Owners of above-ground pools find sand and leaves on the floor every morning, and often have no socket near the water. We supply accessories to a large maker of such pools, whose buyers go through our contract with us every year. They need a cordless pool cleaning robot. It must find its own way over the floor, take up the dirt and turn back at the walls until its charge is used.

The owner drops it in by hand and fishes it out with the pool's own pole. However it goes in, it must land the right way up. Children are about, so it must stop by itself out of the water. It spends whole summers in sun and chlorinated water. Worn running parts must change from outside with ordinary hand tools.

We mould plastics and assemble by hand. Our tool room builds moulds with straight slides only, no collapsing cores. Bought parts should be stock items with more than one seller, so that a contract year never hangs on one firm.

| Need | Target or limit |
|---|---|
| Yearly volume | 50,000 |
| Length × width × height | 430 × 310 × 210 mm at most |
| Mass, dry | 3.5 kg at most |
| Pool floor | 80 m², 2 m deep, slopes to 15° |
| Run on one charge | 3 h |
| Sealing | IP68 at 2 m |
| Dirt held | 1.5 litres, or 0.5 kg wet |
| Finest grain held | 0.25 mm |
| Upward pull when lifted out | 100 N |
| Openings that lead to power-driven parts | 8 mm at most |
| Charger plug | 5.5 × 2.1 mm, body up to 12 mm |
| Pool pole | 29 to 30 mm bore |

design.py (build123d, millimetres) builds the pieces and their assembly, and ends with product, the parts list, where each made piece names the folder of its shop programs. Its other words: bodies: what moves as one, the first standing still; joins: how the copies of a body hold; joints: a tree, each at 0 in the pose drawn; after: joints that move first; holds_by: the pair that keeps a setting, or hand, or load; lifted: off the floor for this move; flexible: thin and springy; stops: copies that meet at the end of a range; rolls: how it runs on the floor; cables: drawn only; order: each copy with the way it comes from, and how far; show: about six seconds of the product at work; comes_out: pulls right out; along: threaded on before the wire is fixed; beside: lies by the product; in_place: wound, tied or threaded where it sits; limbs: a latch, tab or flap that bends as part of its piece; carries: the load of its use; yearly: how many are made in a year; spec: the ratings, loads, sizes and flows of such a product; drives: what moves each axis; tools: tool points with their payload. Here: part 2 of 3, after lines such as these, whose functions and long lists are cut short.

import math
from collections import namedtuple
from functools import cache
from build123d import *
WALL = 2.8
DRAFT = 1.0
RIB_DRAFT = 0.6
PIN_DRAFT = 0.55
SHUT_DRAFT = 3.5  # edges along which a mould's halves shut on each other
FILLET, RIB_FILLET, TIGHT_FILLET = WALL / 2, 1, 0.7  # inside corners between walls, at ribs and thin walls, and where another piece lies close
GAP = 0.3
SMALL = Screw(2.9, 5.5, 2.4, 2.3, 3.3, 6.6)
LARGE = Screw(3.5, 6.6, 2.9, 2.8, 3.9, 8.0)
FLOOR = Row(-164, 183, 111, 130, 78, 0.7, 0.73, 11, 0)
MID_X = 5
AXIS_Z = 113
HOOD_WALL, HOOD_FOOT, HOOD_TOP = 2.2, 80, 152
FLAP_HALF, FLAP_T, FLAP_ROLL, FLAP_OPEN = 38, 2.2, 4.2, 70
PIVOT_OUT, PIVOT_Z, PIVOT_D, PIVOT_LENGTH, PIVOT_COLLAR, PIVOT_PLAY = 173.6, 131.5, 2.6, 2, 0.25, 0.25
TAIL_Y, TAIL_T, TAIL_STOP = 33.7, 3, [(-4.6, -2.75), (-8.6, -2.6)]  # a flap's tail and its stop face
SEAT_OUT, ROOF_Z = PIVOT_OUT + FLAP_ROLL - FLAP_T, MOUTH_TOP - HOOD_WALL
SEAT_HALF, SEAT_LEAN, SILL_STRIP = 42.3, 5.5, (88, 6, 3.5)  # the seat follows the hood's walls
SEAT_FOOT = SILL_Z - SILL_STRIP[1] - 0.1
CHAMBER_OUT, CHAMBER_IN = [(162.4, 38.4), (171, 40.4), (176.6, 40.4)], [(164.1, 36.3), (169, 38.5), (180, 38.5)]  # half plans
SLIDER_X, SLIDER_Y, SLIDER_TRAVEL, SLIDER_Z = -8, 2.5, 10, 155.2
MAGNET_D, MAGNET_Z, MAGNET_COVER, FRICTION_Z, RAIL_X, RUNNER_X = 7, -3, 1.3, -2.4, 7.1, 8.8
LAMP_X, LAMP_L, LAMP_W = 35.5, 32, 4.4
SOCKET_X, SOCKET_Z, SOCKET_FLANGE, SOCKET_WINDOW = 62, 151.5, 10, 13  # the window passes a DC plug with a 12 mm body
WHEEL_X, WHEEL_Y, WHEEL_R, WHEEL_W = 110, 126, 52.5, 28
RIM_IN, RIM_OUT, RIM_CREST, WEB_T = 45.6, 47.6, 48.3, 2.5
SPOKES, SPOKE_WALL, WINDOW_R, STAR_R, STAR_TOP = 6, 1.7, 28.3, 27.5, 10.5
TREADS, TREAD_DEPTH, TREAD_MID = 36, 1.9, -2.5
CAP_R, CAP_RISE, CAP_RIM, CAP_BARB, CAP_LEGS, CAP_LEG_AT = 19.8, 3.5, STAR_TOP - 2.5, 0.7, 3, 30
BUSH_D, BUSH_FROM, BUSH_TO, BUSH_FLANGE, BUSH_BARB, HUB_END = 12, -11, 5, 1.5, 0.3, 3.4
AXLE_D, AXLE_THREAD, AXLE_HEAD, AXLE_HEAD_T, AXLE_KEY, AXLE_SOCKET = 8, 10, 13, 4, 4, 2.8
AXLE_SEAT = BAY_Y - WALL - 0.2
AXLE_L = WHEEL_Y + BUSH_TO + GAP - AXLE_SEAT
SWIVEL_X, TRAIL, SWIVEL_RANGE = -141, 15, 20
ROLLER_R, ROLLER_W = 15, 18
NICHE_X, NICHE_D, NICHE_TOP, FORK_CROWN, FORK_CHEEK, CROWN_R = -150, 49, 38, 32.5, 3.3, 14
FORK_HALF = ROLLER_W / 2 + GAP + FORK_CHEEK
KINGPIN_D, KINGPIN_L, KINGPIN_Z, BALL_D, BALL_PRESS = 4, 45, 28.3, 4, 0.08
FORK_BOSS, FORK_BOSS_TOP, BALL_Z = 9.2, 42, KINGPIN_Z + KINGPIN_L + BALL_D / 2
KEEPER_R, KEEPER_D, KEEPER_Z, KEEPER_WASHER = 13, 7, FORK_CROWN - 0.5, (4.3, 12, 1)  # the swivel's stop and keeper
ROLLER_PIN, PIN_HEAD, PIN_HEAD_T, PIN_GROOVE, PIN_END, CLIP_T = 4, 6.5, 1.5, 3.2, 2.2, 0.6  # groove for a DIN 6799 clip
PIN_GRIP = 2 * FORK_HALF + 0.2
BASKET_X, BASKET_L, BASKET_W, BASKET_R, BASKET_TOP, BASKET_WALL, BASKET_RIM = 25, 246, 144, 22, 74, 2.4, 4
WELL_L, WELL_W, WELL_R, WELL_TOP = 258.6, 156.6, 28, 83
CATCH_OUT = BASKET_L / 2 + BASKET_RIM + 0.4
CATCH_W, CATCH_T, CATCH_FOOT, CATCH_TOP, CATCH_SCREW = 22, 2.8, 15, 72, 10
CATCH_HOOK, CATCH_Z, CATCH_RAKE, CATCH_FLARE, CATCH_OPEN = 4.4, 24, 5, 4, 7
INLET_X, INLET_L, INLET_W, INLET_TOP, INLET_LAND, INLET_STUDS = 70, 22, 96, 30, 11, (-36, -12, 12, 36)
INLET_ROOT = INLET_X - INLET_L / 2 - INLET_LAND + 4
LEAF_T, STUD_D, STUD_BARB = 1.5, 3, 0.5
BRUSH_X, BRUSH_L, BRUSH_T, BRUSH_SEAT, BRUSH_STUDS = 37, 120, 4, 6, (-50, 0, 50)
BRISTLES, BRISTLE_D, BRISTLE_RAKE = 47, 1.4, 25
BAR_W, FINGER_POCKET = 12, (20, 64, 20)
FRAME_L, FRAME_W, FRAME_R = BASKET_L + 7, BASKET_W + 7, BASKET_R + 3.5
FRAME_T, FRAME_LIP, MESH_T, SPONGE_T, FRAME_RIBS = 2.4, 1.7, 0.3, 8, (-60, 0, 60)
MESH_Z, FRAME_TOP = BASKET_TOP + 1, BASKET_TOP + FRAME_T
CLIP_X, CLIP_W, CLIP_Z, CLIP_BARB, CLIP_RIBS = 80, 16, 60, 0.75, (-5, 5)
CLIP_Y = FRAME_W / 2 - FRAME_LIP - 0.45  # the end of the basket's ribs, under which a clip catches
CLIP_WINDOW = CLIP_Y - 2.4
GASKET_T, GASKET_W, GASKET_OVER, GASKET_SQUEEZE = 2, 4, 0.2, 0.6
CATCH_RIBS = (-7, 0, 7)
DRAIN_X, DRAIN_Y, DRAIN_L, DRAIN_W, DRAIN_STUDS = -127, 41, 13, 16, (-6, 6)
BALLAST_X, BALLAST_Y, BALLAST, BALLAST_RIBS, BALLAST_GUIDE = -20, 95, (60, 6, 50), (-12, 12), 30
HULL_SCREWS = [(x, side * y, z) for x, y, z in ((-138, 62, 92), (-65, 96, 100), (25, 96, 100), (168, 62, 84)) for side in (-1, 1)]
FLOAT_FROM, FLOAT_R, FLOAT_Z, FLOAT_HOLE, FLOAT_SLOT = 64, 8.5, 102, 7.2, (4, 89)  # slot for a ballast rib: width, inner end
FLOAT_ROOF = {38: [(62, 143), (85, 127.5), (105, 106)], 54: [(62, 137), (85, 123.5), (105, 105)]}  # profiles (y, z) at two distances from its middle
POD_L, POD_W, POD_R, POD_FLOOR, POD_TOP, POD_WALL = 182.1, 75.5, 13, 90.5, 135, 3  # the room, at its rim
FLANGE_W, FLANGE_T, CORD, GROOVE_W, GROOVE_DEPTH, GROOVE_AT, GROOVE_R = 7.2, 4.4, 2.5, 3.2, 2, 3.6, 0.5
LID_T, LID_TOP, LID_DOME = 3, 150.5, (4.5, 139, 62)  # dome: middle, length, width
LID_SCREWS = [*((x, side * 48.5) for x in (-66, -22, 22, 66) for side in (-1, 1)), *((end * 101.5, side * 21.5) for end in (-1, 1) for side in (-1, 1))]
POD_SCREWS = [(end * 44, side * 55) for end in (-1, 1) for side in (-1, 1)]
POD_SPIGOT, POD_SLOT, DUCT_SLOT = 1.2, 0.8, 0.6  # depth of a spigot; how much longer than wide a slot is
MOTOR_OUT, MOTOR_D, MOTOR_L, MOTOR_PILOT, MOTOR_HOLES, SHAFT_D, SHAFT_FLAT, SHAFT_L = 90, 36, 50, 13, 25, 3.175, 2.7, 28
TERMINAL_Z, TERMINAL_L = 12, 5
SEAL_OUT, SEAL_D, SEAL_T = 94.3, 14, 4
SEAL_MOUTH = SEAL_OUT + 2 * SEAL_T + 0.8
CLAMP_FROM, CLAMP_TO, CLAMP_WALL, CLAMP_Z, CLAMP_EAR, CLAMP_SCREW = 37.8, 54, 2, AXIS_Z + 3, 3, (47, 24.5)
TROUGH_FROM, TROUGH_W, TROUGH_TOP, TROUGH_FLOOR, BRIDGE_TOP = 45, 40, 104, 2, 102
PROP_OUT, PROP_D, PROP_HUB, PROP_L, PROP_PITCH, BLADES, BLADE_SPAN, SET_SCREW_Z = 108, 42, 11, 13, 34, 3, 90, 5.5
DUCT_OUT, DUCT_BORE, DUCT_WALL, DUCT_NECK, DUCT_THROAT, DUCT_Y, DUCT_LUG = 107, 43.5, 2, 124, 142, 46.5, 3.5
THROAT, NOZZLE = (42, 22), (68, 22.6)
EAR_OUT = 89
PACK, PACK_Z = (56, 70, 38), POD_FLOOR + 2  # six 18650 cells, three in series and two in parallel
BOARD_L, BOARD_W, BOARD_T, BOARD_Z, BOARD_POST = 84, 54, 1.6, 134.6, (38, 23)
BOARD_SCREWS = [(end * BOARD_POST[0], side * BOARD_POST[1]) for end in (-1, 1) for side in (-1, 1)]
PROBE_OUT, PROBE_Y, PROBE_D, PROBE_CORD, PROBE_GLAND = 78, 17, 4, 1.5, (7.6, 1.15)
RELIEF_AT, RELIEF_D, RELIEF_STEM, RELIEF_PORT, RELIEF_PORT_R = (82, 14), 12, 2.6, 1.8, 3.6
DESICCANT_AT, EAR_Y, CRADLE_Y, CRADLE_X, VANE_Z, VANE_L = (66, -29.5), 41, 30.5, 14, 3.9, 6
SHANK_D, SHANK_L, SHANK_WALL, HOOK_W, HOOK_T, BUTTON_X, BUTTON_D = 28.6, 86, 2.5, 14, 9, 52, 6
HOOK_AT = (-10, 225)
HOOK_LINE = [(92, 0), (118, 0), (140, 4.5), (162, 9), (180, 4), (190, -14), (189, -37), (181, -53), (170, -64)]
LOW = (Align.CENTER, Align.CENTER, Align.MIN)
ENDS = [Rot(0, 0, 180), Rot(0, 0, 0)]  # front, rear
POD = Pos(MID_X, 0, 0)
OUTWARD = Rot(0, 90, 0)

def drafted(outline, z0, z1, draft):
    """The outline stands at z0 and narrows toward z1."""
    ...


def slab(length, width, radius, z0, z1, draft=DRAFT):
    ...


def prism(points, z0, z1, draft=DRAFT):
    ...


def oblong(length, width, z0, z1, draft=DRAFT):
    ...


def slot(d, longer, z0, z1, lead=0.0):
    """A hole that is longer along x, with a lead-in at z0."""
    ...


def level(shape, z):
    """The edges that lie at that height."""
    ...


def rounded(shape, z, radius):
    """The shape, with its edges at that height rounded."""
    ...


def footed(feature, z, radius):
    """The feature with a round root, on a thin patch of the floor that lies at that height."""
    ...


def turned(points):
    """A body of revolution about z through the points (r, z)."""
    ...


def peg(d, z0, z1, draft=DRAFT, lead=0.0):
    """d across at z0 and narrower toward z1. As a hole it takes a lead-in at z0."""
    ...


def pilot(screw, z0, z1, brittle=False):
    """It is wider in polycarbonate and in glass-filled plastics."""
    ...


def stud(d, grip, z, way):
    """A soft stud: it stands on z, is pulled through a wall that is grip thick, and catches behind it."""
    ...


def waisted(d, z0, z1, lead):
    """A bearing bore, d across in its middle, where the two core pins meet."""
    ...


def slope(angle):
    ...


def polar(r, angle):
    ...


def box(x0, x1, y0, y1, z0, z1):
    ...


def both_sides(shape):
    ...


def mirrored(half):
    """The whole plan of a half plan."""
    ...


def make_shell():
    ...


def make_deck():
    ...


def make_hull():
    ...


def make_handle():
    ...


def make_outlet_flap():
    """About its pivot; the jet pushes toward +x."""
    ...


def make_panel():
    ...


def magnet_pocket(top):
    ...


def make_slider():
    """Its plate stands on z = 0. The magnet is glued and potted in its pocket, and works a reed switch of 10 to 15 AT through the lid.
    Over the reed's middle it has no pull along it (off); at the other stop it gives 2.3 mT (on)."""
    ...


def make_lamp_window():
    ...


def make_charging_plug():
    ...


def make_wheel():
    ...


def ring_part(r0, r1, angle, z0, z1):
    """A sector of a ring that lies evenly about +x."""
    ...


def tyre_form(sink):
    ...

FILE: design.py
@cache
def make_tyre():
    half = WHEEL_W / 2
    with BuildPart() as tyre:
        add(tyre_form(0))
        # Two rows of blocks, half a pitch apart
        grooves = []
        for side in (-1, 1):
            with BuildPart(mode=Mode.PRIVATE) as groove:
                with BuildSketch(Plane.YZ.offset(RIM_OUT)):
                    Polygon((-1.3, TREAD_MID), (1.3, TREAD_MID), (2.4 + side * 0.3, side * half), (side * 0.3 - 2.4, side * half), align=None)
                extrude(amount=7, dir=(1, 0, 0))
                add(Rot(0, 0, 180) * tyre_form(TREAD_DEPTH), mode=Mode.SUBTRACT)
            grooves += [Rot(0, 0, 360 * (k + side / 4) / TREADS) * groove.part for k in range(TREADS)]
        add(grooves, mode=Mode.SUBTRACT)
        add(turned([(0, -half), (RIM_OUT, -half), (RIM_CREST, 0), (RIM_OUT, half), (0, half)]), mode=Mode.SUBTRACT)
    return tyre.part


def cap_side(z):
    """A point (r, z) on the cone that the cap's rim and legs share."""
    return CAP_R + (STAR_TOP - z) * slope(RIB_DRAFT), z


def cap_fingers():
    """Wedges in which the cap's snap legs and feet lie."""
    return [Rot(0, 0, CAP_LEG_AT + 360 / CAP_LEGS * (k + between)) * Pos(CAP_R - 1, 0, 0) * slab(8, width, 0, CAP_RIM, tip, SHUT_DRAFT)
            for between, width, tip in ((0, 8.2, -2.4), (0.5, 5.6, WEB_T)) for k in range(CAP_LEGS)]


def make_hub_cap():
    top, leg, rim = STAR_TOP + CAP_RISE, CAP_R - 1.6, CAP_RIM
    # Three feet, and three snap legs whose 45 degree barbs let go when the cap is prised
    skirt = turned([(leg + 0.2, -2.4), (CAP_R, -2.4), (CAP_R + CAP_BARB, -1.1), (CAP_R + CAP_BARB, -0.5), cap_side(0.1), cap_side(rim), (leg, rim)])
    fingers = [skirt & wedge for wedge in cap_fingers()]
    with BuildPart() as cap:
        with BuildSketch(Plane.XZ):
            with BuildLine():
                TangentArc((0, top), (CAP_R, STAR_TOP), tangent=(1, 0))
                TangentArc((0, top - 2.3), (leg - 0.02, STAR_TOP - 1.8), tangent=(1, 0))
                Polyline((CAP_R, STAR_TOP), cap_side(rim), (leg, rim), (leg - 0.02, STAR_TOP - 1.8))
                Line((0, top), (0, top - 2.3))
            make_face()
        revolve(axis=Axis.Z)
        with BuildSketch(Plane.XZ):
            with BuildLine():
                floor = ThreePointArc((-12.5, top - 2.3), (0, top - 0.95), (12.5, top - 2.3))
                Polyline(floor @ 0, (-12.5, top + 1), (12.5, top + 1), floor @ 1)
            make_face()
        extrude(amount=1, both=True, mode=Mode.SUBTRACT)
        add(fingers)
    return cap.part


def make_bush():
    with BuildPart() as bush:
        flange = BUSH_FROM + BUSH_FLANGE
        add([peg(BUSH_D + 4, BUSH_FROM, flange, 0), peg(BUSH_D, flange, HUB_END, PIN_DRAFT)])
        # Barb behind the end of the hub
        r = BUSH_D / 2 - (HUB_END - flange) * slope(PIN_DRAFT)
        add(turned([(0, HUB_END), (r + BUSH_BARB, HUB_END), (r + BUSH_BARB, HUB_END + 0.4), (r - 0.3, BUSH_TO), (0, BUSH_TO)]))
        add(waisted(AXLE_D + 0.2, BUSH_FROM, BUSH_TO, 0.4), mode=Mode.SUBTRACT)
    return bush.part


def make_axle():
    """A shoulder screw; its shoulder stands on z = 0, where the nut draws the washer against it, and its M6 thread points to -z."""
    with BuildPart() as axle:
        with BuildSketch(Plane.XZ):
            r, head, top = AXLE_D / 2, AXLE_HEAD / 2, AXLE_L + AXLE_HEAD_T
            Polygon((0, -AXLE_THREAD), (2.4, -AXLE_THREAD), (3, 0.6 - AXLE_THREAD), (3, 0), (r - 0.3, 0), (r, 0.3), (r, AXLE_L), (head, AXLE_L), (head, top - 0.5),
                    (head - 0.5, top), (0, top), align=None)
        revolve(axis=Axis.Z)
        with BuildSketch(Plane.XY.offset(top)):
            RegularPolygon(AXLE_KEY / 2, 6, major_radius=False)
        extrude(amount=-AXLE_SOCKET, mode=Mode.SUBTRACT)
    return axle.part


def make_roller():
    half = ROLLER_W / 2
    with BuildPart() as roller:
        with BuildSketch(Plane.XZ):
            with BuildLine():
                crown = ThreePointArc((ROLLER_R - 2.4, -half), (ROLLER_R, 0), (ROLLER_R - 2.4, half))
                Polyline(crown @ 1, (0, half), (0, -half), crown @ 0)
            make_face()
        revolve(axis=Axis.Z)
        for side in (-1, 1):
            web = side * 1.2
            add(rounded(turned([(4.4, web), (ROLLER_R - 3.7, web), (ROLLER_R - 3.55, side * half), (4.25, side * half)]), web, FILLET), mode=Mode.SUBTRACT)
        add(waisted(ROLLER_PIN + 0.25, -half, half, 0.3), mode=Mode.SUBTRACT)
    return roller.part


def make_fork():
    """About the swivel axis, with the floor at z = 0."""
    horn = SWIVEL_RANGE + math.degrees(math.asin(KEEPER_D / 2 / KEEPER_R))
    with BuildPart() as fork:
        with BuildSketch(Plane.XY.offset(FORK_CROWN)):
            Circle(CROWN_R)
            with Locations((-TRAIL - 7, 0)):
                Rectangle(TRAIL + 7, 2 * FORK_HALF, align=(Align.MIN, Align.CENTER))
        extrude(amount=3)
        # The ends of this notch meet the hull's boss; the keeper's washer lies under its edge
        add(ring_part(KEEPER_R - KEEPER_D / 2 - 0.5, CROWN_R + 1, 2 * horn, FORK_CROWN, FORK_CROWN + 3), mode=Mode.SUBTRACT)
        with GridLocations(1, 2 * FORK_HALF - FORK_CHEEK, 1, 2):
            add(Pos(-TRAIL, 0, 0) * slab(14, FORK_CHEEK, 0, FORK_CROWN, ROLLER_R - 5, RIB_DRAFT))
        chamfer(fork.edges().filter_by(Axis.Y).group_by(Axis.Z)[0], 4)
        # Its boss is moulded round the kingpin
        add([peg(FORK_BOSS, FORK_CROWN, FORK_BOSS_TOP), peg(FORK_BOSS, FORK_CROWN, KINGPIN_Z - 1.8, 8)])
        add(Pos(0, 0, KINGPIN_Z) * make_kingpin(), mode=Mode.SUBTRACT)
        with Locations((-TRAIL, 0, ROLLER_R)):
            Cylinder(ROLLER_PIN / 2 + 0.1, 2 * FORK_HALF, rotation=(90, 0, 0), mode=Mode.SUBTRACT)
    return fork.part


def make_roller_pin():
    """Its head stands on z = 0."""
    r, head, groove = ROLLER_PIN / 2, PIN_HEAD / 2, -PIN_GRIP - CLIP_T - 0.05
    with BuildPart() as pin:
        with BuildSketch(Plane.XZ):
            Polygon((0, -PIN_GRIP - PIN_END), (r - 0.3, -PIN_GRIP - PIN_END), (r, 0.3 - PIN_GRIP - PIN_END), (r, groove), (PIN_GROOVE / 2, groove),
                    (PIN_GROOVE / 2, -PIN_GRIP), (r, -PIN_GRIP), (r, 0), (head, 0), (head, PIN_HEAD_T - 0.3), (head - 0.3, PIN_HEAD_T), (0, PIN_HEAD_T), align=None)
        revolve(axis=Axis.Z)
    return pin.part


# ---------------------------------------------------------------- basket and filters, about the basket's middle
def basket_form(t):
    with BuildPart() as form:
        add(slab(BASKET_L - 2 * t, BASKET_W - 2 * t, BASKET_R - t, BASKET_TOP, FLOOR.z + t, 1.5))
        with Locations(*ENDS):
            # Inlet chimney, and the channel of a brush
            chimney = slab(INLET_L + INLET_LAND + 1 + 2 * t, INLET_W + 2 + 2 * t, 3 + t, FLOOR.z - 1, INLET_TOP - BASKET_WALL + t, 1.5)
            add(Pos(INLET_X - INLET_LAND / 2, 0, 0) * chimney, mode=Mode.SUBTRACT)
            add(Pos(BRUSH_X, 0, 0) * slab(BRUSH_T + 2 * t, BRUSH_L + 2 * t, t, FLOOR.z - 1, FLOOR.z + BRUSH_SEAT + t, RIB_DRAFT), mode=Mode.SUBTRACT)
            # A finger pocket on each side of the bar that it is pulled by
            length, width, deep = FINGER_POCKET
            add(Pos((BAR_W + length) / 2, 0, 0) * slab(length + 2 * t, width + 2 * t, 5 + t, FLOOR.z - 1, FLOOR.z + deep + t), mode=Mode.SUBTRACT)
    return form.part


CLIPS = [end * Pos(x, 0, 0) for end in ENDS for x in (-CLIP_X, CLIP_X)]


def clip_way(y0, y1, z):
    """A strip as wide as a clip of the filter frame, from the well's roof down to z."""
    return Pos(0, (y0 + y1) / 2, 0) * slab(CLIP_W, y1 - y0, 0, WELL_TOP, z, RIB_DRAFT)


def clip_taper(y0, y1, z):
    """A wedge that narrows from a clip's root down to z."""
    return Pos(0, (y0 + y1) / 2, 0) * slab(CLIP_W - 0.2, y1 - y0, 0, BASKET_TOP + 0.2, z, SHUT_DRAFT)


def make_basket():
    rim_out, rim_foot = BASKET_L / 2 + BASKET_RIM, BASKET_TOP - BASKET_WALL
    with BuildPart(mode=Mode.PRIVATE) as ribs:
        add([Pos(rim_out - BASKET_WALL * slope(DRAFT) - 4, y, 0) * slab(8, 2.4, 0, rim_foot, CATCH_Z, PIN_DRAFT) for y in CATCH_RIBS])
        split(bisect_by=Plane((CATCH_OUT, 0, CATCH_Z), z_dir=(slope(CATCH_RAKE), 0, 1)))
    with BuildPart() as basket:
        add(basket_form(0))
        add(slab(2 * rim_out, BASKET_W + 2 * BASKET_RIM, BASKET_R + BASKET_RIM, BASKET_TOP, rim_foot))
        with Locations(*ENDS):
            # Three ribs at each end stand 3.5 mm deep on the raked hook of a catch, which their load draws in; they run flush into the rim
            add(ribs.part)
        with Locations(*CLIPS):
            # A notch in the rim and two ribs for each clip of the filter frame
            add(Pos(0, CLIP_Y + 4, 0) * slab(CLIP_W + 1, 8, 0, rim_foot - 1, BASKET_TOP + 1, 0), mode=Mode.SUBTRACT)
            add([Pos(x, CLIP_Y - 1.5, 0) * slab(2.4, 3, 0, rim_foot, CLIP_Z, PIN_DRAFT) for x in CLIP_RIBS])
        add(basket_form(BASKET_WALL), mode=Mode.SUBTRACT)
        with Locations(*ENDS):
            add(Pos(INLET_X, 0, 0) * slab(INLET_L - 1, INLET_W, 3, INLET_TOP - BASKET_WALL - 0.5, INLET_TOP + 1, 0), mode=Mode.SUBTRACT)
            add([Pos(INLET_ROOT, y, INLET_TOP) * peg(STUD_D, -BASKET_WALL - 1, 1, 0) for y in INLET_STUDS], mode=Mode.SUBTRACT)
            add([Pos(BRUSH_X, y, FLOOR.z + BRUSH_SEAT) * peg(STUD_D, -1, BASKET_WALL + 1, 0) for y in BRUSH_STUDS], mode=Mode.SUBTRACT)
    return basket.part


def leaf(length, width, studs, grip):
    """A silicone flap that lies on z = 0; its studs stand on the y axis and point down."""
    with BuildPart() as flap:
        with BuildSketch():
            with Locations((length / 2 - 5.5, 0)):
                RectangleRounded(length, width, 3)
        extrude(amount=LEAF_T)
        with Locations(*[(0, y) for y in studs]):
            add(stud(STUD_D, grip, 0, -1))
    return flap.part


def make_inlet_flap():
    return leaf(INLET_L + INLET_LAND + 4, INLET_W + 6, INLET_STUDS, BASKET_WALL)


def make_drain_flap():
    return leaf(DRAIN_L * 1.5 + 9, DRAIN_W + 7, DRAIN_STUDS, WALL)


def make_brush():
    """Its bristles reach the floor and are raked, so that they give way and don't prop the cleaner; three studs button it into the basket."""
    root = FLOOR.z - 1
    with BuildPart() as brush:
        add(slab(BRUSH_T + 0.3, BRUSH_L + 0.3, 0, root, FLOOR.z + BRUSH_SEAT, RIB_DRAFT))
        with GridLocations(1, (BRUSH_L - 5) / (BRISTLES - 1), 1, BRISTLES):
            add(Pos(0, 0, root) * Rot(BRISTLE_RAKE, 0, 0) * peg(BRISTLE_D, 1, -root - 2, 1.2))
        split(bisect_by=Plane.XY)
        with Locations(*[(0, y) for y in BRUSH_STUDS]):
            add(stud(STUD_D, BASKET_WALL, FLOOR.z + BRUSH_SEAT, 1))
    return brush.part


def make_mesh():
    with BuildPart() as mesh:
        with BuildSketch():
            RectangleRounded(BASKET_L - 8, BASKET_W - 8, BASKET_R - 4)
        extrude(amount=MESH_T)
    return mesh.part


def frame_clip():
    """Its square barb latches under the basket's ribs, and a finger tip lifts it off them with about 5 N."""
    inner = lambda z: (FRAME_W / 2 - FRAME_LIP - (WELL_TOP - z) * slope(RIB_DRAFT), z)
    crest, ledge, tip = CLIP_Y - 0.1 - CLIP_BARB, CLIP_Z - 0.1, CLIP_Z - 5
    with BuildPart() as clip:
        with BuildSketch(Plane.YZ):
            Polygon(inner(BASKET_TOP), inner(ledge), (crest, ledge), (crest, ledge - 1.3), (FRAME_W / 2 - 1.2, tip), (FRAME_W / 2 - 0.2, tip),
                    (FRAME_W / 2, BASKET_TOP), align=None)
        extrude(amount=CLIP_W, both=True)
        add(clip_taper(CLIP_Y - 4, FRAME_W / 2 + 2, tip), mode=Mode.INTERSECT)
    return clip.part


def make_filter_frame():
    """The basket's lid. Its lip presses into the gasket under the well's roof."""
    skirt = -2 * (BASKET_WALL + GAP)
    ring = lambda grow, z0, z1, draft=DRAFT: slab(BASKET_L + grow, BASKET_W + grow, BASKET_R + grow / 2, z0, z1, draft)
    with BuildPart() as frame:
        add(slab(FRAME_L, FRAME_W, FRAME_R, BASKET_TOP, WELL_TOP - GASKET_T + GASKET_SQUEEZE))
        add(slab(FRAME_L - 2 * FRAME_LIP, FRAME_W - 2 * FRAME_LIP, FRAME_R - FRAME_LIP, WELL_TOP, FRAME_TOP, RIB_DRAFT), mode=Mode.SUBTRACT)
        # Four clips, each under a window that the basket's rim covers
        with Locations(*CLIPS):
            add(clip_way(CLIP_WINDOW, FRAME_W / 2 - FRAME_LIP, BASKET_TOP), mode=Mode.SUBTRACT)
            add(frame_clip())
        add(ring(skirt, BASKET_TOP, BASKET_TOP - 5, 2))
        add(ring(skirt - 4, BASKET_TOP - 5, BASKET_TOP), mode=Mode.SUBTRACT)
        add(ring(-16, BASKET_TOP - 1, FRAME_TOP + 1, 0), mode=Mode.SUBTRACT)
        # Ribs on both faces of the mesh
        for length, width, places in ((2.6, BASKET_W - 8, FRAME_RIBS), (BASKET_L - 8, 2.6, (0,))):
            with Locations(*[(x, 0) for x in places]):
                add([slab(length, width, 0, MESH_Z, z) for z in (FRAME_TOP, BASKET_TOP - 4)])
        with Locations((0, 0, MESH_Z)):
            add(make_mesh(), mode=Mode.SUBTRACT)
    return frame.part


def make_sponge():
    """It is cut 1 mm larger than the frame's lip, which holds it."""
    with BuildPart() as sponge:
        with BuildSketch():
            RectangleRounded(FRAME_L - 2 * FRAME_LIP + 0.8, FRAME_W - 2 * FRAME_LIP + 0.8, FRAME_R - FRAME_LIP + 0.4)
        extrude(amount=SPONGE_T)
    return sponge.part


def make_filter_gasket():
    """It shuts the way round the filter. With the sponge it lifts each end of the basket past its hook, so that the catches are freed one at a time."""
    with BuildPart() as gasket:
        with BuildSketch():
            for grow, mode in ((GASKET_OVER, Mode.ADD), (GASKET_OVER - GASKET_W, Mode.SUBTRACT)):
                RectangleRounded(FRAME_L + 2 * grow, FRAME_W + 2 * grow, FRAME_R + grow, mode=mode)
        extrude(amount=GASKET_T)
    return gasket.part


def make_catch():
    """A spring arm that hangs from its foot; the basket lies toward -x. Its flared end leads the basket in and takes the thumb."""
    foot = CATCH_TOP - 3
    with BuildPart() as catch:
        outline = [(CATCH_FLARE, FLOOR.z + 1), (CATCH_FLARE + 2.2, FLOOR.z + 2.7), (CATCH_T, FLOOR.z + 7.2), (CATCH_T, foot - 1.2), (CATCH_T + 1.2, foot),
                   (CATCH_FOOT, foot), (CATCH_FOOT, CATCH_TOP), (0, CATCH_TOP), (0, CATCH_Z), (-CATCH_HOOK, CATCH_Z + CATCH_HOOK * slope(CATCH_RAKE)),
                   (-CATCH_HOOK, CATCH_Z - 0.8)]
        with Locations(Rot(90, 0, 0)):
            add([prism(outline, 0, side * CATCH_W / 2, RIB_DRAFT) for side in (-1, 1)])
        with Locations((CATCH_SCREW, 0)):
            add(peg(LARGE.clear, foot - 1, CATCH_TOP + 1, 0), mode=Mode.SUBTRACT)
    return catch.part


def make_ballast():
    with BuildPart() as ballast:
        with BuildSketch():
            RectangleRounded(BALLAST[0], BALLAST[2], 3)
        extrude(amount=BALLAST[1])
    return ballast.part


def make_float():
    """About the ballast's middle, so that one shape serves both sides. With the ballast under it, it turns the sinking cleaner onto its wheels."""
    boss_x, boss_y = next((x - BALLAST_X, y) for x, y, _ in HULL_SCREWS if x > BALLAST_X and y > 0)
    edge, top, (slot_w, slot_end) = boss_y + FLOAT_R, HOOD_TOP, FLOAT_SLOT
    with BuildPart() as block:
        for x, roof in sorted((end * x, roof) for end in (-1, 1) for x, roof in FLOAT_ROOF.items()):
            with BuildSketch(Plane.YZ.offset(x)):
                with BuildLine():
                    ThreePointArc(*roof)
                    Polyline(roof[0], (roof[0][0], FLOAT_Z), (roof[-1][0], FLOAT_Z), roof[-1])
                make_face()
        loft(ruled=True)
        add(Pos(0, (FLOAT_FROM + edge) / 2, 0) * slab(2 * (boss_x + FLOAT_R), edge - FLOAT_FROM, FLOAT_R, FLOAT_Z, top), mode=Mode.INTERSECT)
        # It is pressed onto the bosses, and the hull's screw towers shut it in
        with Locations((-boss_x, boss_y), (boss_x, boss_y)):
            add(peg(FLOAT_HOLE, FLOAT_Z, top, -DRAFT), mode=Mode.SUBTRACT)
        with Locations(*[(x, edge) for x in BALLAST_RIBS]):
            add(slab(slot_w, 2 * (edge - slot_end), 1.5, FLOAT_Z, top, -DRAFT), mode=Mode.SUBTRACT)
    return block.part


# ---------------------------------------------------------------- pod and pumps, about the pod's middle
def pod_outline(grow, z0, z1, draft=DRAFT):
    return slab(POD_L + 2 * grow, POD_W + 2 * grow, POD_R + grow, z0, z1, draft)


def pod_room(grow=0.0):
    return rounded(pod_outline(grow, POD_TOP, POD_FLOOR - grow), POD_FLOOR - grow, FILLET + grow)


def lug(x, y, d, z0, z1):
    """A round-ended tab from the pod's flange out to a screw."""
    along_x = abs(x) > POD_L / 2
    reach = abs(x) - POD_L / 2 - 6 if along_x else abs(y) - POD_W / 2 - 6
    angle = (0 if x > 0 else 180) if along_x else math.copysign(90, y)
    with BuildSketch() as outline:
        with Locations(Pos(x, y) * Rot(0, 0, angle)):
            Circle(d / 2)
            Rectangle(reach, d, align=(Align.MAX, Align.CENTER))
    return drafted(outline.sketch, z0, z1, DRAFT)


def trough(grow, z0, z1, draft):
    """The room under a motor that is filled with potting; its far end lies in the pod's wall."""
    far = MOTOR_OUT + 2
    return Pos((TROUGH_FROM - grow + far) / 2, 0, 0) * slab(far - TROUGH_FROM + grow, TROUGH_W + 2 * grow, 0, z0, z1, draft)


def potting_room():
    return rounded(trough(0, TROUGH_TOP, POD_FLOOR, RIB_DRAFT), POD_FLOOR, RIB_FILLET)


def boss_coring(grow=0.0):
    return peg(3 + 2 * grow, POD_FLOOR - POD_WALL, CLAMP_Z - 14.5 + grow, PIN_DRAFT)


def motor_room():
    return Pos(0, 0, AXIS_Z) * OUTWARD * peg(MOTOR_D, MOTOR_OUT - MOTOR_L, MOTOR_OUT, 0)


@cache
def make_pod():
    flange = POD_TOP - FLANGE_T
    with BuildPart(mode=Mode.PRIVATE) as room:
        add(pod_room())
        for end in ENDS:
            with Locations(end):
                # Trough for the potting; its dam is the motor's saddle
                add(footed(trough(2.2, POD_FLOOR - 1, TROUGH_TOP, RIB_DRAFT), POD_FLOOR, RIB_FILLET) - potting_room() - motor_room(), mode=Mode.SUBTRACT)
                # Bosses of the motor's clamp, which end short of its ears, and the end ribs of the battery's cradle
                add(both_sides(Pos(*CLAMP_SCREW, 0) * footed(peg(SMALL.boss + 0.4, POD_FLOOR - 1, CLAMP_Z - GAP, PIN_DRAFT), POD_FLOOR, RIB_FILLET)), mode=Mode.SUBTRACT)
                add(both_sides(Pos(PACK[0] / 2 + GAP + 1, CRADLE_Y, 0) * footed(slab(2, 16, 0, POD_FLOOR - 1, POD_FLOOR + 17, RIB_DRAFT), POD_FLOOR, RIB_FILLET)), mode=Mode.SUBTRACT)
    with BuildPart() as pod:
        add(pod_room(POD_WALL))
        add(pod_outline(FLANGE_W, POD_TOP, flange))
        fillet(pod.faces().filter_by_position(Axis.Z, flange - 0.1, flange + 0.1)[0].inner_wires()[0].edges(), FILLET)
        for end in ENDS:
            with Locations(end * Pos(0, 0, AXIS_Z) * OUTWARD):
                add(peg(SEAL_D + 4.4, MOTOR_OUT + 2, SEAL_MOUTH, RIB_DRAFT))
        fillet([e for e in pod.edges() if all(abs((e @ u).X) < SEAL_OUT and math.hypot((e @ u).Y, (e @ u).Z - AXIS_Z) < SEAL_D for u in (0, 0.5, 1))], FILLET)
        add([lug(x, y, SMALL.boss + 0.4, POD_TOP, flange) for x, y in LID_SCREWS])
        add([lug(x, y, LARGE.boss + 4, POD_TOP, flange) for x, y in POD_SCREWS])
        with Locations(*LID_SCREWS):
            add(peg(SMALL.boss, flange + 1, POD_TOP - 11))
        for end in ENDS:
            with Locations(end):
                # Ears for the duct
                add([Pos(EAR_OUT - 1.6, side * EAR_Y, 0) * slab(3.2, 21, 0, POD_TOP, AXIS_Z - 5, RIB_DRAFT) for side in (-1, 1)])
            with Locations(end * Pos(0, 0, AXIS_Z) * OUTWARD):
                with Locations((0, -DUCT_Y), (0, DUCT_Y)):
                    add(peg(SMALL.boss + 0.4, EAR_OUT - 1, DUCT_OUT + 1, RIB_DRAFT))
        add(room.part, mode=Mode.SUBTRACT)
        # Seal groove
        with BuildSketch(Plane.XY.offset(POD_TOP)):
            for grow, mode in ((GROOVE_AT + GROOVE_W / 2, Mode.ADD), (GROOVE_AT - GROOVE_W / 2, Mode.SUBTRACT)):
                RectangleRounded(POD_L + 2 * grow, POD_W + 2 * grow, POD_R + grow, mode=mode)
        extrude(amount=-GROOVE_DEPTH, mode=Mode.SUBTRACT)
        fillet(level(pod.part, POD_TOP - GROOVE_DEPTH), GROOVE_R)
        for end in ENDS:
            with Locations(end):
                # The trough's floor is thinned toward the water
                add(Pos((TROUGH_FROM + MOTOR_OUT) / 2 - 0.5, 0, 0) * slab(MOTOR_OUT - TROUGH_FROM, TROUGH_W + 1, 2, POD_FLOOR - POD_WALL, POD_FLOOR - TROUGH_FLOOR, 30), mode=Mode.SUBTRACT)
                # Each boss of the clamp is cored from below, blind
                add(both_sides(Pos(*CLAMP_SCREW, 0) * (pilot(SMALL, CLAMP_Z - GAP, CLAMP_Z - 11.5) + boss_coring())), mode=Mode.SUBTRACT)
                # Square seats for the motor's face, and the side ribs of the battery's cradle
                add([box(MOTOR_OUT, MOTOR_OUT + 1.5, y - 2.8, y + 2.8, POD_FLOOR - 1, AXIS_Z + 3.5) for y in (-MOTOR_HOLES / 2, MOTOR_HOLES / 2)])
                add([Pos(CRADLE_X, side * (PACK[1] / 2 + 1.7), 0) * slab(2, 3, 0, POD_FLOOR - 1, POD_FLOOR + 22, RIB_DRAFT) for side in (-1, 1)])
            with Locations(end * Pos(0, 0, AXIS_Z) * OUTWARD):
                # The two shaft seals grip by their ribs, and the water presses them toward the shoulder
                add([peg(MOTOR_PILOT + 0.2, MOTOR_OUT - 1, SEAL_OUT + 1, 0), peg(SEAL_D, SEAL_MOUTH, SEAL_OUT, 0, lead=0.5)], mode=Mode.SUBTRACT)
                with Locations((0, -DUCT_Y), (0, DUCT_Y)):
                    add(pilot(SMALL, DUCT_OUT + 1, EAR_OUT), mode=Mode.SUBTRACT)
        with Locations(*LID_SCREWS):
            add(pilot(SMALL, POD_TOP, POD_TOP - 12), mode=Mode.SUBTRACT)
        # The ends of the shell's bosses enter these slots. All four point to the pod's middle, so that they centre the drive however the two mouldings shrink
        with Locations(*[Pos(x, y, 0) * Rot(0, 0, math.degrees(math.atan2(y, x))) for x, y in POD_SCREWS]):
            add([slot(LARGE.clear, POD_SLOT, POD_TOP + 1, flange), slot(LARGE.boss - 0.5, POD_SLOT, POD_TOP, POD_TOP - POD_SPIGOT, lead=0.4)], mode=Mode.SUBTRACT)
    return pod.part


def clamp_hollow(grow=0.0):
    """The room of the motor's can, and of its tags behind the clamp's lip."""
    with BuildPart() as hollow:
        with Locations(Pos(0, 0, AXIS_Z) * OUTWARD):
            add(peg(MOTOR_D + 2 * grow, CLAMP_FROM, CLAMP_TO + 1, 0))
        add(Pos(MOTOR_OUT - MOTOR_L + 19.7 - grow, 0, 0) * slab(40, 50, 0, CLAMP_Z - 1, POD_TOP, PIN_DRAFT), mode=Mode.INTERSECT)
        with Locations(Pos(0, 0, AXIS_Z) * OUTWARD):
            add(peg(2 * (TERMINAL_Z + 3 + grow), CLAMP_FROM - 1, CLAMP_TO, 0))
    return hollow.part


def make_motor_clamp():
    """Two screws draw it down on the can, and its lip keeps the motor's pilot in the wall. Its posts carry the board."""
    top = CLAMP_Z + CLAMP_EAR
    with BuildPart() as clamp:
        with Locations(Pos(0, 0, AXIS_Z) * OUTWARD):
            add(peg(MOTOR_D + 2 * CLAMP_WALL, CLAMP_FROM, CLAMP_TO, 0))
        add(Pos((CLAMP_FROM + CLAMP_TO) / 2, 0, 0) * slab(CLAMP_TO - CLAMP_FROM, 50, 0, CLAMP_Z, POD_TOP, PIN_DRAFT), mode=Mode.INTERSECT)
        add(Pos((CLAMP_FROM + CLAMP_TO) / 2, 0, 0) * slab(CLAMP_TO - CLAMP_FROM, 2 * CLAMP_SCREW[1] + 8, 2, CLAMP_Z, top, PIN_DRAFT))
        add(Pos(CLAMP_FROM + 1, 0, 0) * slab(2, 2 * BOARD_POST[1], 0, CLAMP_Z, top + 10, PIN_DRAFT))
        add(both_sides(Pos(*BOARD_POST, 0) * peg(SMALL.boss + 0.4, CLAMP_Z, BOARD_Z, PIN_DRAFT)))
        add(clamp_hollow(), mode=Mode.SUBTRACT)
        add(both_sides(Pos(*BOARD_POST, 0) * pilot(SMALL, BOARD_Z, top - 0.5)), mode=Mode.SUBTRACT)
        add(both_sides(Pos(*CLAMP_SCREW, 0) * peg(SMALL.clear, CLAMP_Z - 1, top + 1, 0)), mode=Mode.SUBTRACT)
    return clamp.part


def lid_dome(t, z0):
    x, length, width = LID_DOME
    return Pos(x, 0, 0) * rounded(slab(length - 2 * t, width - 2 * t, 14 - t, z0, LID_TOP - t, 2), LID_TOP - t, FILLET + 2.5 - t)

@cache
def make_lid():
    top, ceiling = POD_TOP + LID_T, LID_TOP - 2.5
    with BuildPart() as lid:
        add(pod_outline(FLANGE_W, POD_TOP, top))
        add([lug(x, y, SMALL.boss + 0.4, POD_TOP, top) for x, y in LID_SCREWS])
        add(lid_dome(0, POD_TOP))
        fillet(level(lid.part, top).filter_by(lambda e: abs((e @ 0.5).X) < POD_L / 2 and abs((e @ 0.5).Y) < POD_W / 2), FILLET)
        # Spigot into the pod, and ribs that hold the battery down
        add(pod_outline(-0.25, POD_TOP, POD_TOP - 2.5, 5))
        add(pod_outline(-2.25, POD_TOP - 2.5, POD_TOP), mode=Mode.SUBTRACT)
        with GridLocations(1, PACK[1] - 6, 1, 2):
            add(slab(34, 2, 0, POD_TOP, PACK_Z + PACK[2]))
        add(lid_dome(2.5, POD_TOP), mode=Mode.SUBTRACT)
        with Locations(*LID_SCREWS):
            add(peg(SMALL.clear, top + 1, POD_TOP - 1, 0), mode=Mode.SUBTRACT)
        # An electrode's collar seats round the gland of its O-ring, so that the squeeze doesn't hang on the nut's preload
        with Locations((-PROBE_OUT, -PROBE_Y), (-PROBE_OUT, PROBE_Y)):
            add([peg(PROBE_D + 0.2, top, POD_TOP - 1, 0), peg(PROBE_GLAND[0], top, top - PROBE_GLAND[1], 0)], mode=Mode.SUBTRACT)
        # Seat and four ports of the relief valve
        with Locations(RELIEF_AT):
            add(peg(RELIEF_STEM, top, POD_TOP - 1, 0), mode=Mode.SUBTRACT)
            with PolarLocations(RELIEF_PORT_R, 4):
                add(peg(RELIEF_PORT, top, POD_TOP - 1, 0), mode=Mode.SUBTRACT)
        # Rails of the slider, which squeeze its friction ring by a fifth
        with Locations(*[(SLIDER_X - MID_X + side * RAIL_X, SLIDER_Y - SLIDER_TRAVEL / 2) for side in (-1, 1)]):
            add(footed(slab(1.6, 30, 0, LID_TOP - 0.5, SLIDER_Z - 0.1, RIB_DRAFT), LID_TOP, TIGHT_FILLET))
        with Locations((LAMP_X - MID_X, 0)):
            add(oblong(LAMP_L + 0.1, LAMP_W + 0.1, LID_TOP + 1, ceiling - 1, 0), mode=Mode.SUBTRACT)
        # The 5.5 x 2.1 charging socket stands on a boss, so that water runs away from it
        with Locations((SOCKET_X - MID_X, 0)):
            add(peg(SOCKET_FLANGE + 3, LID_TOP - 0.5, SOCKET_Z, 30))
            add(peg(8.2, SOCKET_Z + 1, ceiling - 1, 0), mode=Mode.SUBTRACT)
    return lid.part


def make_pod_seal():
    with BuildPart() as seal:
        with BuildSketch(mode=Mode.PRIVATE) as path:
            RectangleRounded(POD_L + 2 * GROOVE_AT, POD_W + 2 * GROOVE_AT, POD_R + GROOVE_AT)
        with BuildSketch(Plane.YZ):
            with Locations((POD_W / 2 + GROOVE_AT, 0)):
                Circle(CORD / 2)
        sweep(path=path.sketch.wire())
    return seal.part


def blade_section(angle, r0, r1, up, down):
    """A radial cut through a blade at that angle from its middle; up and down give the thickness at root and tip."""
    z = PROP_L / 2 - 1 - PROP_PITCH * angle / 360
    points = [(r0, z - down[0]), (r1, z - down[1]), (r1, z + up[1]), (r0, z + up[0])]
    return Face(Wire.make_polygon([(*polar(r, angle), h) for r, h in points]))


def under_blade(r, wider=0.0):
    """All that lies below a blade's middle surface, out to the radius r."""
    with BuildPart() as ramp:
        loft([blade_section((BLADE_SPAN + wider) * (k / 6 - 0.5), 1, r, (0, 0), (PROP_L, PROP_L)) for k in range(7)])
    return ramp.part


def propeller_moulding():
    """It throws the water toward +z when it turns right-handed about +z."""
    with BuildPart() as propeller:
        with BuildPart(mode=Mode.PRIVATE) as blade:
            fullness = (0.5, 0.8, 0.95, 1, 0.95, 0.8, 0.5)
            halves = [(1.5 * f, 0.8 * f) for f in fullness]
            loft([blade_section(BLADE_SPAN * (k / 6 - 0.5), PROP_HUB / 2 - 1, PROP_D / 2, half, half) for k, half in enumerate(halves)])
        add(peg(PROP_HUB, 0, PROP_L, RIB_DRAFT))
        fillet(propeller.edges().sort_by(Axis.Z)[-1], 2)
        # Under each blade the hub's draft is reversed
        with PolarLocations(0, BLADES, 180 / BLADES):
            add([blade.part, under_blade(PROP_HUB, -2) & peg(PROP_HUB + 0.5, PROP_L, 0, RIB_DRAFT)])
        # The flat of the shaft drives it
        with BuildSketch():
            Circle(SHAFT_D / 2 + 0.12)
            with Locations((SHAFT_FLAT - SHAFT_D / 2 + 0.12, 0)):
                Rectangle(2, 4, align=(Align.MIN, Align.CENTER), mode=Mode.SUBTRACT)
        extrude(amount=MOTOR_OUT + SHAFT_L - PROP_OUT, taper=PIN_DRAFT, mode=Mode.SUBTRACT)
    return propeller.part


def make_propeller():
    with BuildPart() as propeller:
        add(propeller_moulding())
        # M2 hole for the set screw, which only keeps it on
        with BuildSketch(Plane.YZ):
            with Locations((0, SET_SCREW_Z)):
                Circle(1)
        extrude(amount=PROP_HUB / 2 + 0.5, mode=Mode.SUBTRACT)
    return propeller.part


def duct_form(t, past=0.0):
    """The duct's bore, t larger all round; its axis is x."""
    sections = [(DUCT_OUT - past, DUCT_BORE + 0.4, DUCT_BORE + 0.4, 21.9), (DUCT_NECK, DUCT_BORE, DUCT_BORE, 21.7), (DUCT_THROAT, *THROAT, 10.9), (SEAT_OUT + past, *NOZZLE, 11)]
    with BuildPart() as form:
        for out, width, high, radius in sections:
            with BuildSketch(Plane.YZ.offset(out)):
                RectangleRounded(width + 2 * t, high + 2 * t, radius + t)
        loft(ruled=True)
    return form.part


def seat_blank():
    """The slice, thickest at the duct's axis, that the flap's seat is cut from."""
    with BuildPart() as blank:
        with BuildSketch(Plane.XZ):
            Polygon((SEAT_OUT - 2.6, 0), (SEAT_OUT - 2.1, -25), (SEAT_OUT, -25), (SEAT_OUT, 25), (SEAT_OUT - 2.1, 25), align=None)
        extrude(amount=50, both=True)
    return blank.part


@cache
def make_duct():
    pivot, foot, top, rim = PIVOT_Z - AXIS_Z, SEAT_FOOT - AXIS_Z, NOZZLE[1] / 2 + DUCT_WALL, ROOF_Z - 0.2 - AXIS_Z
    cheek = FLAP_HALF + PIVOT_COLLAR + PIVOT_PLAY
    with BuildPart() as duct:
        # A chamber round the flap's roll reaches the hood's roof and parts the mouth from the suction room
        add(prism(mirrored(CHAMBER_OUT), 0, rim, PIN_DRAFT))
        add(prism(mirrored(CHAMBER_IN), rim, DUCT_WALL, PIN_DRAFT), mode=Mode.SUBTRACT)
        add(box(SEAT_OUT - 1, SEAT_OUT + 2, -cheek, cheek, -1, top), mode=Mode.SUBTRACT)
        add(duct_form(DUCT_WALL))
        # Arms that are screwed to the pod
        with Locations(Pos(DUCT_OUT + DUCT_LUG / 2, 0, 0)):
            add([slab(DUCT_LUG, 2 * DUCT_Y + 11, 0, 0, z) for z in (-5.5, 5.5)])
        # Seat of the flap; its edges centre the mouth between the hood's walls
        with BuildPart():
            with BuildSketch(Plane.YZ.offset(SEAT_OUT)):
                edge = [(SEAT_HALF - z * slope(SEAT_LEAN), z) for z in (foot, rim)] + [(cheek + 0.5, rim), (cheek + 0.1, top)]
                Polygon(*edge, *[(-y, z) for y, z in edge[::-1]], align=None)
            extrude(amount=-3)
            add(seat_blank(), mode=Mode.INTERSECT)
        # The flap's tails land in two notches in the back of the seat
        root, tip = (Vector(x, z).rotate(Axis.Z, FLAP_OPEN) + Vector(PIVOT_OUT, pivot) for x, z in TAIL_STOP)
        with BuildSketch(*[Plane.XZ.offset(side * TAIL_Y) for side in (-1, 1)]):
            Polygon(root + (root - tip) * 0.2, tip + (tip - root) * 0.05, (tip.X - 1, tip.Y - 0.2), (tip.X - 1, top + 1), align=None)
        extrude(amount=TAIL_T / 2 + PIVOT_PLAY + 0.1, both=True, mode=Mode.SUBTRACT)
        # Cradles of the flap's pivots; the rim meets the roof before a pivot can
        with BuildSketch(Plane.XZ):
            with Locations((PIVOT_OUT, pivot + 2)):
                SlotCenterToCenter(4, PIVOT_D + GAP, rotation=90)
        extrude(amount=SEAT_HALF, both=True, mode=Mode.SUBTRACT)
        # Round roots where the tube meets the seat and the chamber, and round corners in the chamber
        seams = lambda x: duct.edges().filter_by(GeomType.BSPLINE).filter_by_position(Axis.X, x - 0.3, x + 0.3)
        fillet(seams(CHAMBER_OUT[0][0]) + seams(SEAT_OUT - 2.4).filter_by_position(Axis.Z, foot, -1), RIB_FILLET)
        inside = duct.edges().filter_by_position(Axis.X, CHAMBER_IN[0][0], CHAMBER_OUT[1][0] + 0.5).filter_by_position(Axis.Z, 1, rim - 1).filter_by_position(Axis.Y, -cheek, cheek)
        fillet([e for e in inside if (e @ 0.5).X < CHAMBER_IN[0][0] + 1 or abs((e @ 0.5).Y) > THROAT[0] / 2 + 10], RIB_FILLET)
        add(duct_form(0, 0.01), mode=Mode.SUBTRACT)
        # Two guard vanes, which bear a finger's push
        with BuildPart():
            with Locations(*[Pos(DUCT_THROAT, 0, z) * OUTWARD for z in (-VANE_Z, VANE_Z)]):
                add(slab(1.8, NOZZLE[0], 0, 0, VANE_L, RIB_DRAFT))
            add(duct_form(DUCT_WALL / 2), mode=Mode.INTERSECT)
        # One boss of the pod locates the duct in a round seat; the other clocks it in a slot
        with Locations(Pos(0, -DUCT_Y, 0) * OUTWARD):
            add([peg(SMALL.boss + 0.2, DUCT_OUT, DUCT_OUT + 1, 0, lead=0.3), peg(SMALL.clear, DUCT_OUT, DUCT_OUT + DUCT_LUG + 1, 0)], mode=Mode.SUBTRACT)
        with Locations(Pos(0, DUCT_Y, 0) * OUTWARD * Rot(0, 0, 90)):
            add([slot(SMALL.boss + 0.2, DUCT_SLOT, DUCT_OUT, DUCT_OUT + 1, lead=0.3), slot(SMALL.clear, DUCT_SLOT, DUCT_OUT, DUCT_OUT + DUCT_LUG + 1)], mode=Mode.SUBTRACT)
    return duct.part


def make_sill_strip():
    """Foam under a flap: it takes up the length of the drive against the shell, and shuts the gap."""
    with BuildPart() as strip:
        with BuildSketch():
            RectangleRounded(SILL_STRIP[1], SILL_STRIP[0], 1)
        extrude(amount=SILL_STRIP[2])
    return strip.part


def make_board():
    with BuildPart() as board:
        with BuildSketch():
            RectangleRounded(BOARD_L, BOARD_W, 2)
            with Locations(*BOARD_SCREWS):
                Circle(1.6, mode=Mode.SUBTRACT)
        extrude(amount=BOARD_T)
    return board.part


def make_battery_pad():
    with BuildPart() as pad:
        with BuildSketch():
            RectangleRounded(PACK[0] - 10, PACK[1] - 6, 3)
        extrude(amount=3)
    return pad.part


def make_battery_shield():
    """It insulates the pack from the pins under the board."""
    with BuildPart() as shield:
        with BuildSketch():
            RectangleRounded(PACK[0] - 2, PACK[1] - 12, 3)
        extrude(amount=0.35)
    return shield.part


# ---------------------------------------------------------------- hook, about its shank's axis, x
def hook_band(width, z0, z1, first=0.0, last=1.0):
    """A band along the hook's line that narrows from z0 to z1."""
    with BuildLine() as middle:
        line = Spline(HOOK_LINE)
    stations = [first + (last - first) * k / 14 for k in range(15)]
    with BuildPart() as band:
        for z, half in ((z0, width / 2), (z1, width / 2 - abs(z1 - z0) * slope(2))):
            with BuildSketch(Plane.XY.offset(z)):
                with BuildLine():
                    left, right = (Spline([line @ u + (line % u).cross(Vector(0, 0, 1)) * side * half for u in stations]) for side in (-1, 1))
                    Line(left @ 0, right @ 0)
                    Line(left @ 1, right @ 1)
                make_face()
        loft()
    return band.part


def shank_bore():
    r = SHANK_D / 2 - SHANK_WALL
    bore = turned([(0, 0), (r + 0.6, 0), (r - 0.3, SHANK_L - 1), (r - 4.5, SHANK_L + 5.5), (0, SHANK_L + 5.5)])
    return OUTWARD * rounded(bore, SHANK_L + 5.5, FILLET)


def make_hook():
    r = SHANK_D / 2
    with BuildPart() as hook:
        with Locations(OUTWARD):
            add(turned([(0, 0), (r - 0.8, 0), (r, 0.8), (r, SHANK_L - 16), (r + 0.8, SHANK_L - 16), (r + 0.8, SHANK_L), (r - 4, SHANK_L + 8), (0, SHANK_L + 8)]))
        for side in (-1, 1):
            add(hook_band(HOOK_W, 0, side * HOOK_T / 2))
            add(prism([(76, -17), (83, -18.5), (105, -13), (116, -6), (116, 6), (105, 13), (83, 18.5), (76, 17)], 0, side * 1.5))
            add(rounded(hook_band(HOOK_W - 4.6, side * (HOOK_T / 2 + 0.1), side * 1.6, 0.016, 0.98), side * 1.6, RIB_FILLET), mode=Mode.SUBTRACT)
        with BuildSketch(Plane.XZ.offset(4.6), Plane.XZ.offset(-6.8)):
            Polygon((SHANK_L - 4, -r), (SHANK_L + 8, 3 - r), (SHANK_L + 20, -4), (SHANK_L + 20, 4), (SHANK_L + 8, r - 3), (SHANK_L - 4, r), align=None)
        extrude(amount=2.2)
        # Hole for the button that snaps into the pole
        with Locations((BUTTON_X, 0)):
            add(peg(BUTTON_D + 0.2, r + 1, 0, 0), mode=Mode.SUBTRACT)
        add(shank_bore(), mode=Mode.SUBTRACT)
    return hook.part


# ---------------------------------------------------------------- bought parts
def pan_screw(d, head, high, length, point):
    with BuildPart() as screw:
        with BuildSketch(Plane.XZ):
            Polygon((0, -length), (point[0] / 2, -length), (d / 2, point[1] - length), (d / 2, 0), (head / 2, 0), (head / 2, high * 0.55),
                (head * 0.32, high), (0, high), align=None)
        revolve(axis=Axis.Z)
        with BuildSketch(Plane.XY.offset(high)):
            Rectangle(d, d / 4)
            Rectangle(d / 4, d)
        extrude(amount=-high * 0.6, mode=Mode.SUBTRACT)
    return screw.part


def make_tapping_screw(screw, length):
    return pan_screw(screw.d, screw.head, screw.high, length, (screw.d / 5, screw.d * 0.8))


def make_electrode():
    """A DIN 967 pan head screw with collar."""
    with BuildPart() as screw:
        add([pan_screw(PROBE_D, 8, 3.05, 10, (3.1, 0.45)), peg(10, 0, 1.1, 0)])
    return screw.part


def make_kingpin():
    with BuildPart() as pin:
        Cylinder(KINGPIN_D / 2, KINGPIN_L, align=LOW)
        chamfer(pin.edges().filter_by(GeomType.CIRCLE), 0.4)
    return pin.part


def make_ball():
    with BuildPart() as ball:
        Sphere(BALL_D / 2)
    return ball.part


def make_relief_valve():
    """An umbrella valve on z = 0: the water presses it shut, and gas from the pod lifts its rim, which is drawn 0.3 into its seat."""
    r, stem = RELIEF_D / 2, RELIEF_STEM / 2
    return turned([(0, -LID_T - 2), (stem - 0.3, -LID_T - 2), (stem + 0.6, -LID_T - 0.5), (stem + 0.6, -LID_T), (stem, -LID_T), (stem, 0.6), (r - 1.4, 0.3), (r - 0.8, -0.3),
                   (r, -0.3), (r, 0.6), (r / 2, 1.9), (0, 2.2)])


def make_set_screw():
    with BuildPart() as screw:
        add(turned([(0, -4), (0.76, -4), (1, -3.76), (1, 0), (0, 0)]))
        with BuildSketch():
            RegularPolygon(0.45, 6, major_radius=False)
        extrude(amount=-1.56, mode=Mode.SUBTRACT)
    return screw.part


def make_washer(bore, outside, thickness):
    with BuildPart() as washer:
        Cylinder(outside / 2, thickness, align=LOW)
        Cylinder(bore / 2, thickness, align=LOW, mode=Mode.SUBTRACT)
    return washer.part


def make_nut(d, flats, high, collar=0.0):
    with BuildPart() as nut:
        with BuildSketch():
            RegularPolygon(flats / 2, 6, major_radius=False)
        extrude(amount=high)
        add(turned([(0, 0), (flats / 2, 0), (flats * 0.58, flats * 0.06), (flats * 0.58, high - flats * 0.06), (flats / 2, high), (0, high)]), mode=Mode.INTERSECT)
        if collar:
            add(peg(flats * 0.94, high, high + collar, 20))
        add(peg(d, -1, high + collar + 1, 0), mode=Mode.SUBTRACT)
    return nut.part


def make_solder_tag():
    with BuildPart() as tag:
        with BuildSketch():
            Circle(4)
            Rectangle(10, 3, align=(Align.MIN, Align.CENTER))
            Circle(PROBE_D / 2 + 0.15, mode=Mode.SUBTRACT)
        extrude(amount=0.5)
    return tag.part


def make_roller_clip():
    with BuildPart() as clip:
        with BuildSketch():
            Circle(3.5)
            Circle(PIN_GROOVE / 2, mode=Mode.SUBTRACT)
            Rectangle(4, 2.7, align=(Align.MIN, Align.CENTER), mode=Mode.SUBTRACT)
        extrude(amount=CLIP_T)
    return clip.part


def make_snap_button():
    """A V of spring strip whose legs press on the bore of the hook's shank; one carries the button."""
    reach = SHANK_D / 2 - SHANK_WALL - 0.15
    leg = [(-6, reach), (5, reach), (29, 1.8), (30, 0.6)]
    inside = [(-6, reach - 0.5), (4.9, reach - 0.5), (28.7, 1.4), (29.5, 0.4)]
    with BuildPart() as button:
        with BuildSketch(Plane.XZ):
            Polygon(*[(x, -z) for x, z in leg], *leg[::-1], *inside, *[(x, -z) for x, z in inside[::-1]], align=None)
        extrude(amount=3.3, both=True)
        add(peg(BUTTON_D, reach - 0.5, SHANK_D / 2 + 3, 0))
        fillet(button.edges().sort_by(Axis.Z)[-1], 1.5)
    return button.part


def make_heat_bridge():
    """Soft potting, poured into the trough round a motor's belly; through it the heat reaches the pod's floor and the water."""
    with BuildPart() as bridge:
        add(potting_room())
        add(pod_room(), mode=Mode.INTERSECT)
        add(box(0, MOTOR_OUT, -TROUGH_W, TROUGH_W, POD_FLOOR, BRIDGE_TOP), mode=Mode.INTERSECT)
        add(motor_room(), mode=Mode.SUBTRACT)
    return bridge.part


def make_magnet_cover():
    return magnet_pocket(MAGNET_Z)


def make_magnet():
    r = MAGNET_D / 2
    return turned([(0, 0), (r - 0.15, 0), (r, 0.2), (r, 2.8), (r - 0.15, 3), (0, 3)])


def make_o_ring(bore, cord):
    with BuildPart() as ring:
        Torus((bore + cord) / 2, cord / 2)
    return ring.part


def make_socket():
    with BuildPart() as socket:
        add(turned([(0, -13), (3.25, -13), (3.25, -8), (4, -8), (4, 0), (5, 0), (5, 2), (2.85, 2), (2.85, -7.5), (1, -7.5), (1, 0), (0, 0)]))
    return socket.part


def make_motor_can():
    # Its face lies at z = 0; its two bearings and its brushes are inside
    with BuildPart() as can:
        Cylinder(MOTOR_D / 2, MOTOR_L, align=(Align.CENTER, Align.CENTER, Align.MAX))
        fillet(can.edges().filter_by(GeomType.CIRCLE), 1)
        add([peg(MOTOR_PILOT, 0, 4, 0), peg(10, -MOTOR_L, -MOTOR_L - 3.5, 0)])
        with Locations((-TERMINAL_Z, 0), (TERMINAL_Z, 0)):
            add(box(-2, 2, -0.25, 0.25, -MOTOR_L - TERMINAL_L, -MOTOR_L))
        add([peg(SHAFT_D + 0.05, -MOTOR_L - 2.5, 5, 0), peg(24, -40, -9, 0)], mode=Mode.SUBTRACT)
        with Locations((0, -MOTOR_HOLES / 2), (0, MOTOR_HOLES / 2)):
            add(peg(3, 0, -5, 0), mode=Mode.SUBTRACT)
    return can.part


def make_motor_rotor():
    with BuildPart() as rotor:
        add([peg(SHAFT_D, -MOTOR_L - 2, SHAFT_L, 0), peg(23, -39.8, -9.2, 0)])
        chamfer(rotor.edges().sort_by(Axis.Z)[-1], 0.3)
        # The flat runs out at 20 degrees, which leads the seals' lips up
        flat, start = SHAFT_FLAT - SHAFT_D / 2, PROP_OUT - MOTOR_OUT - 0.5
        with BuildSketch(Plane.XZ):
            Polygon((flat, SHAFT_L + 1), (flat, start), (flat + 1, start - 1 / slope(20)), (flat + 1, SHAFT_L + 1), align=None)
        extrude(amount=SHAFT_D, both=True, mode=Mode.SUBTRACT)
    return rotor.part


def make_shaft_seal():
    """Its ribbed rubber jacket is 0.3 over the bore; its lip faces the water."""
    lip, r = SHAFT_D / 2, SEAL_D / 2
    jacket = [(r + 0.15 * (k % 2), SEAL_T * k / 4) for k in range(5)]
    return turned([(lip, 2.6), (lip + 0.8, 1), (lip + 0.8, 0), *jacket, (r - 1.4, SEAL_T), (r - 1.4, 1.2), (lip + 1.9, 1.2), (lip + 1.4, 3.4), (lip, 3.4)])


def make_seal_grease():
    """It fills the inner seal's hollow, between the two lips."""
    lip, r = SHAFT_D / 2, SEAL_D / 2 - 1.4
    return turned([(lip + 1.9, 1.2), (r, 1.2), (r, SEAL_T), (lip + 0.8, SEAL_T), (lip + 0.8, 3.4), (lip + 1.4, 3.4)])


def make_battery():
    with BuildPart() as pack:
        Box(*PACK, align=LOW)
        fillet(pack.edges().filter_by(Axis.Y), 9)
    return pack.part


def make_desiccant():
    with BuildPart() as sachet:
        Box(28, 13, 5, align=LOW)
        fillet(sachet.edges().filter_by(Axis.X), 2)
    return sachet.part


# ---------------------------------------------------------------- places
SIDES = (-1, 1)
DOWN = Rot(180, 0, 0)
HUBS = [Pos(WHEEL_X, side * WHEEL_Y, WHEEL_R) * Rot(-90 * side, 0, 0) for side in SIDES]
PUMPS = [POD * end * Pos(0, 0, AXIS_Z) * OUTWARD for end in ENDS]
BASKET = Pos(BASKET_X, 0, 0)
SLIDER = Pos(SLIDER_X, SLIDER_Y, SLIDER_Z)
PROBES = [POD * Pos(-PROBE_OUT, side * PROBE_Y, 0) for side in SIDES]
ROLLER = Pos(SWIVEL_X - TRAIL, 0, ROLLER_R) * Rot(90, 0, 0)
KEEPER = Pos(SWIVEL_X + KEEPER_R, 0, KEEPER_Z) * DOWN
HOOK = Pos(*HOOK_AT, SHANK_D / 2 + 0.8)
LID_FACE = POD_TOP + LID_T


def up(z):
    return Pos(0, 0, z)


if __name__ == "__main__":
    wheel, tyre, cap, bush, axle = make_wheel(), make_tyre(), make_hub_cap(), make_bush(), make_axle()
    flap, duct, propeller, can, rotor, shaft_seal = make_outlet_flap(), make_duct(), make_propeller(), make_motor_can(), make_motor_rotor(), make_shaft_seal()
    catch, brush, inlet_flap, drain_flap, ballast = make_catch(), make_brush(), make_inlet_flap(), make_drain_flap(), make_ballast()
    housing_screw, long_screw, short_screw = make_tapping_screw(LARGE, 13), make_tapping_screw(SMALL, 13), make_tapping_screw(SMALL, 9.5)
    electrode, electrode_ring, tag, bridge = make_electrode(), make_o_ring(PROBE_D, PROBE_CORD), make_solder_tag(), make_heat_bridge()
    axle_washer, axle_nut, electrode_nut, set_screw = make_washer(6.4, 12, 1.6), make_nut(6, 10, 5.2, 1.8), make_nut(PROBE_D, 7, 3.2, 1.8), make_set_screw()
    motor_clamp, grease, sill_strip, foam_float = make_motor_clamp(), make_seal_grease(), make_sill_strip(), make_float()
    assembly = Compound(children=[
        Pos() * make_hull(),  # Hull-1
        Pos() * make_shell(),  # Shell-1
        Pos() * make_deck(),  # Deck-1
        Pos() * make_handle(),  # Handle-1
        Pos() * make_panel(),  # Control panel-1
        Pos() * make_lamp_window(),  # Lamp window-1
        Pos() * make_charging_plug(),  # Charging plug-1
        SLIDER * make_slider(),  # Switch slider-1
        SLIDER * up(MAGNET_Z) * make_magnet(),  # Magnet-1
        SLIDER * make_magnet_cover(),  # Magnet cover-1
        SLIDER * up(FRICTION_Z) * make_o_ring(9, 2),  # Friction ring-1
        *[POD * end * Pos(PIVOT_OUT, 0, PIVOT_Z) * flap for end in ENDS],  # Outlet flap
        *[hub * wheel for hub in HUBS],  # Wheel
        *[hub * tyre for hub in HUBS],  # Tyre
        *[hub * cap for hub in HUBS],  # Hub cap
        *[hub * bush for hub in HUBS],  # Wheel bush
        *[hub * up(AXLE_SEAT - WHEEL_Y) * axle for hub in HUBS],  # Stub axle
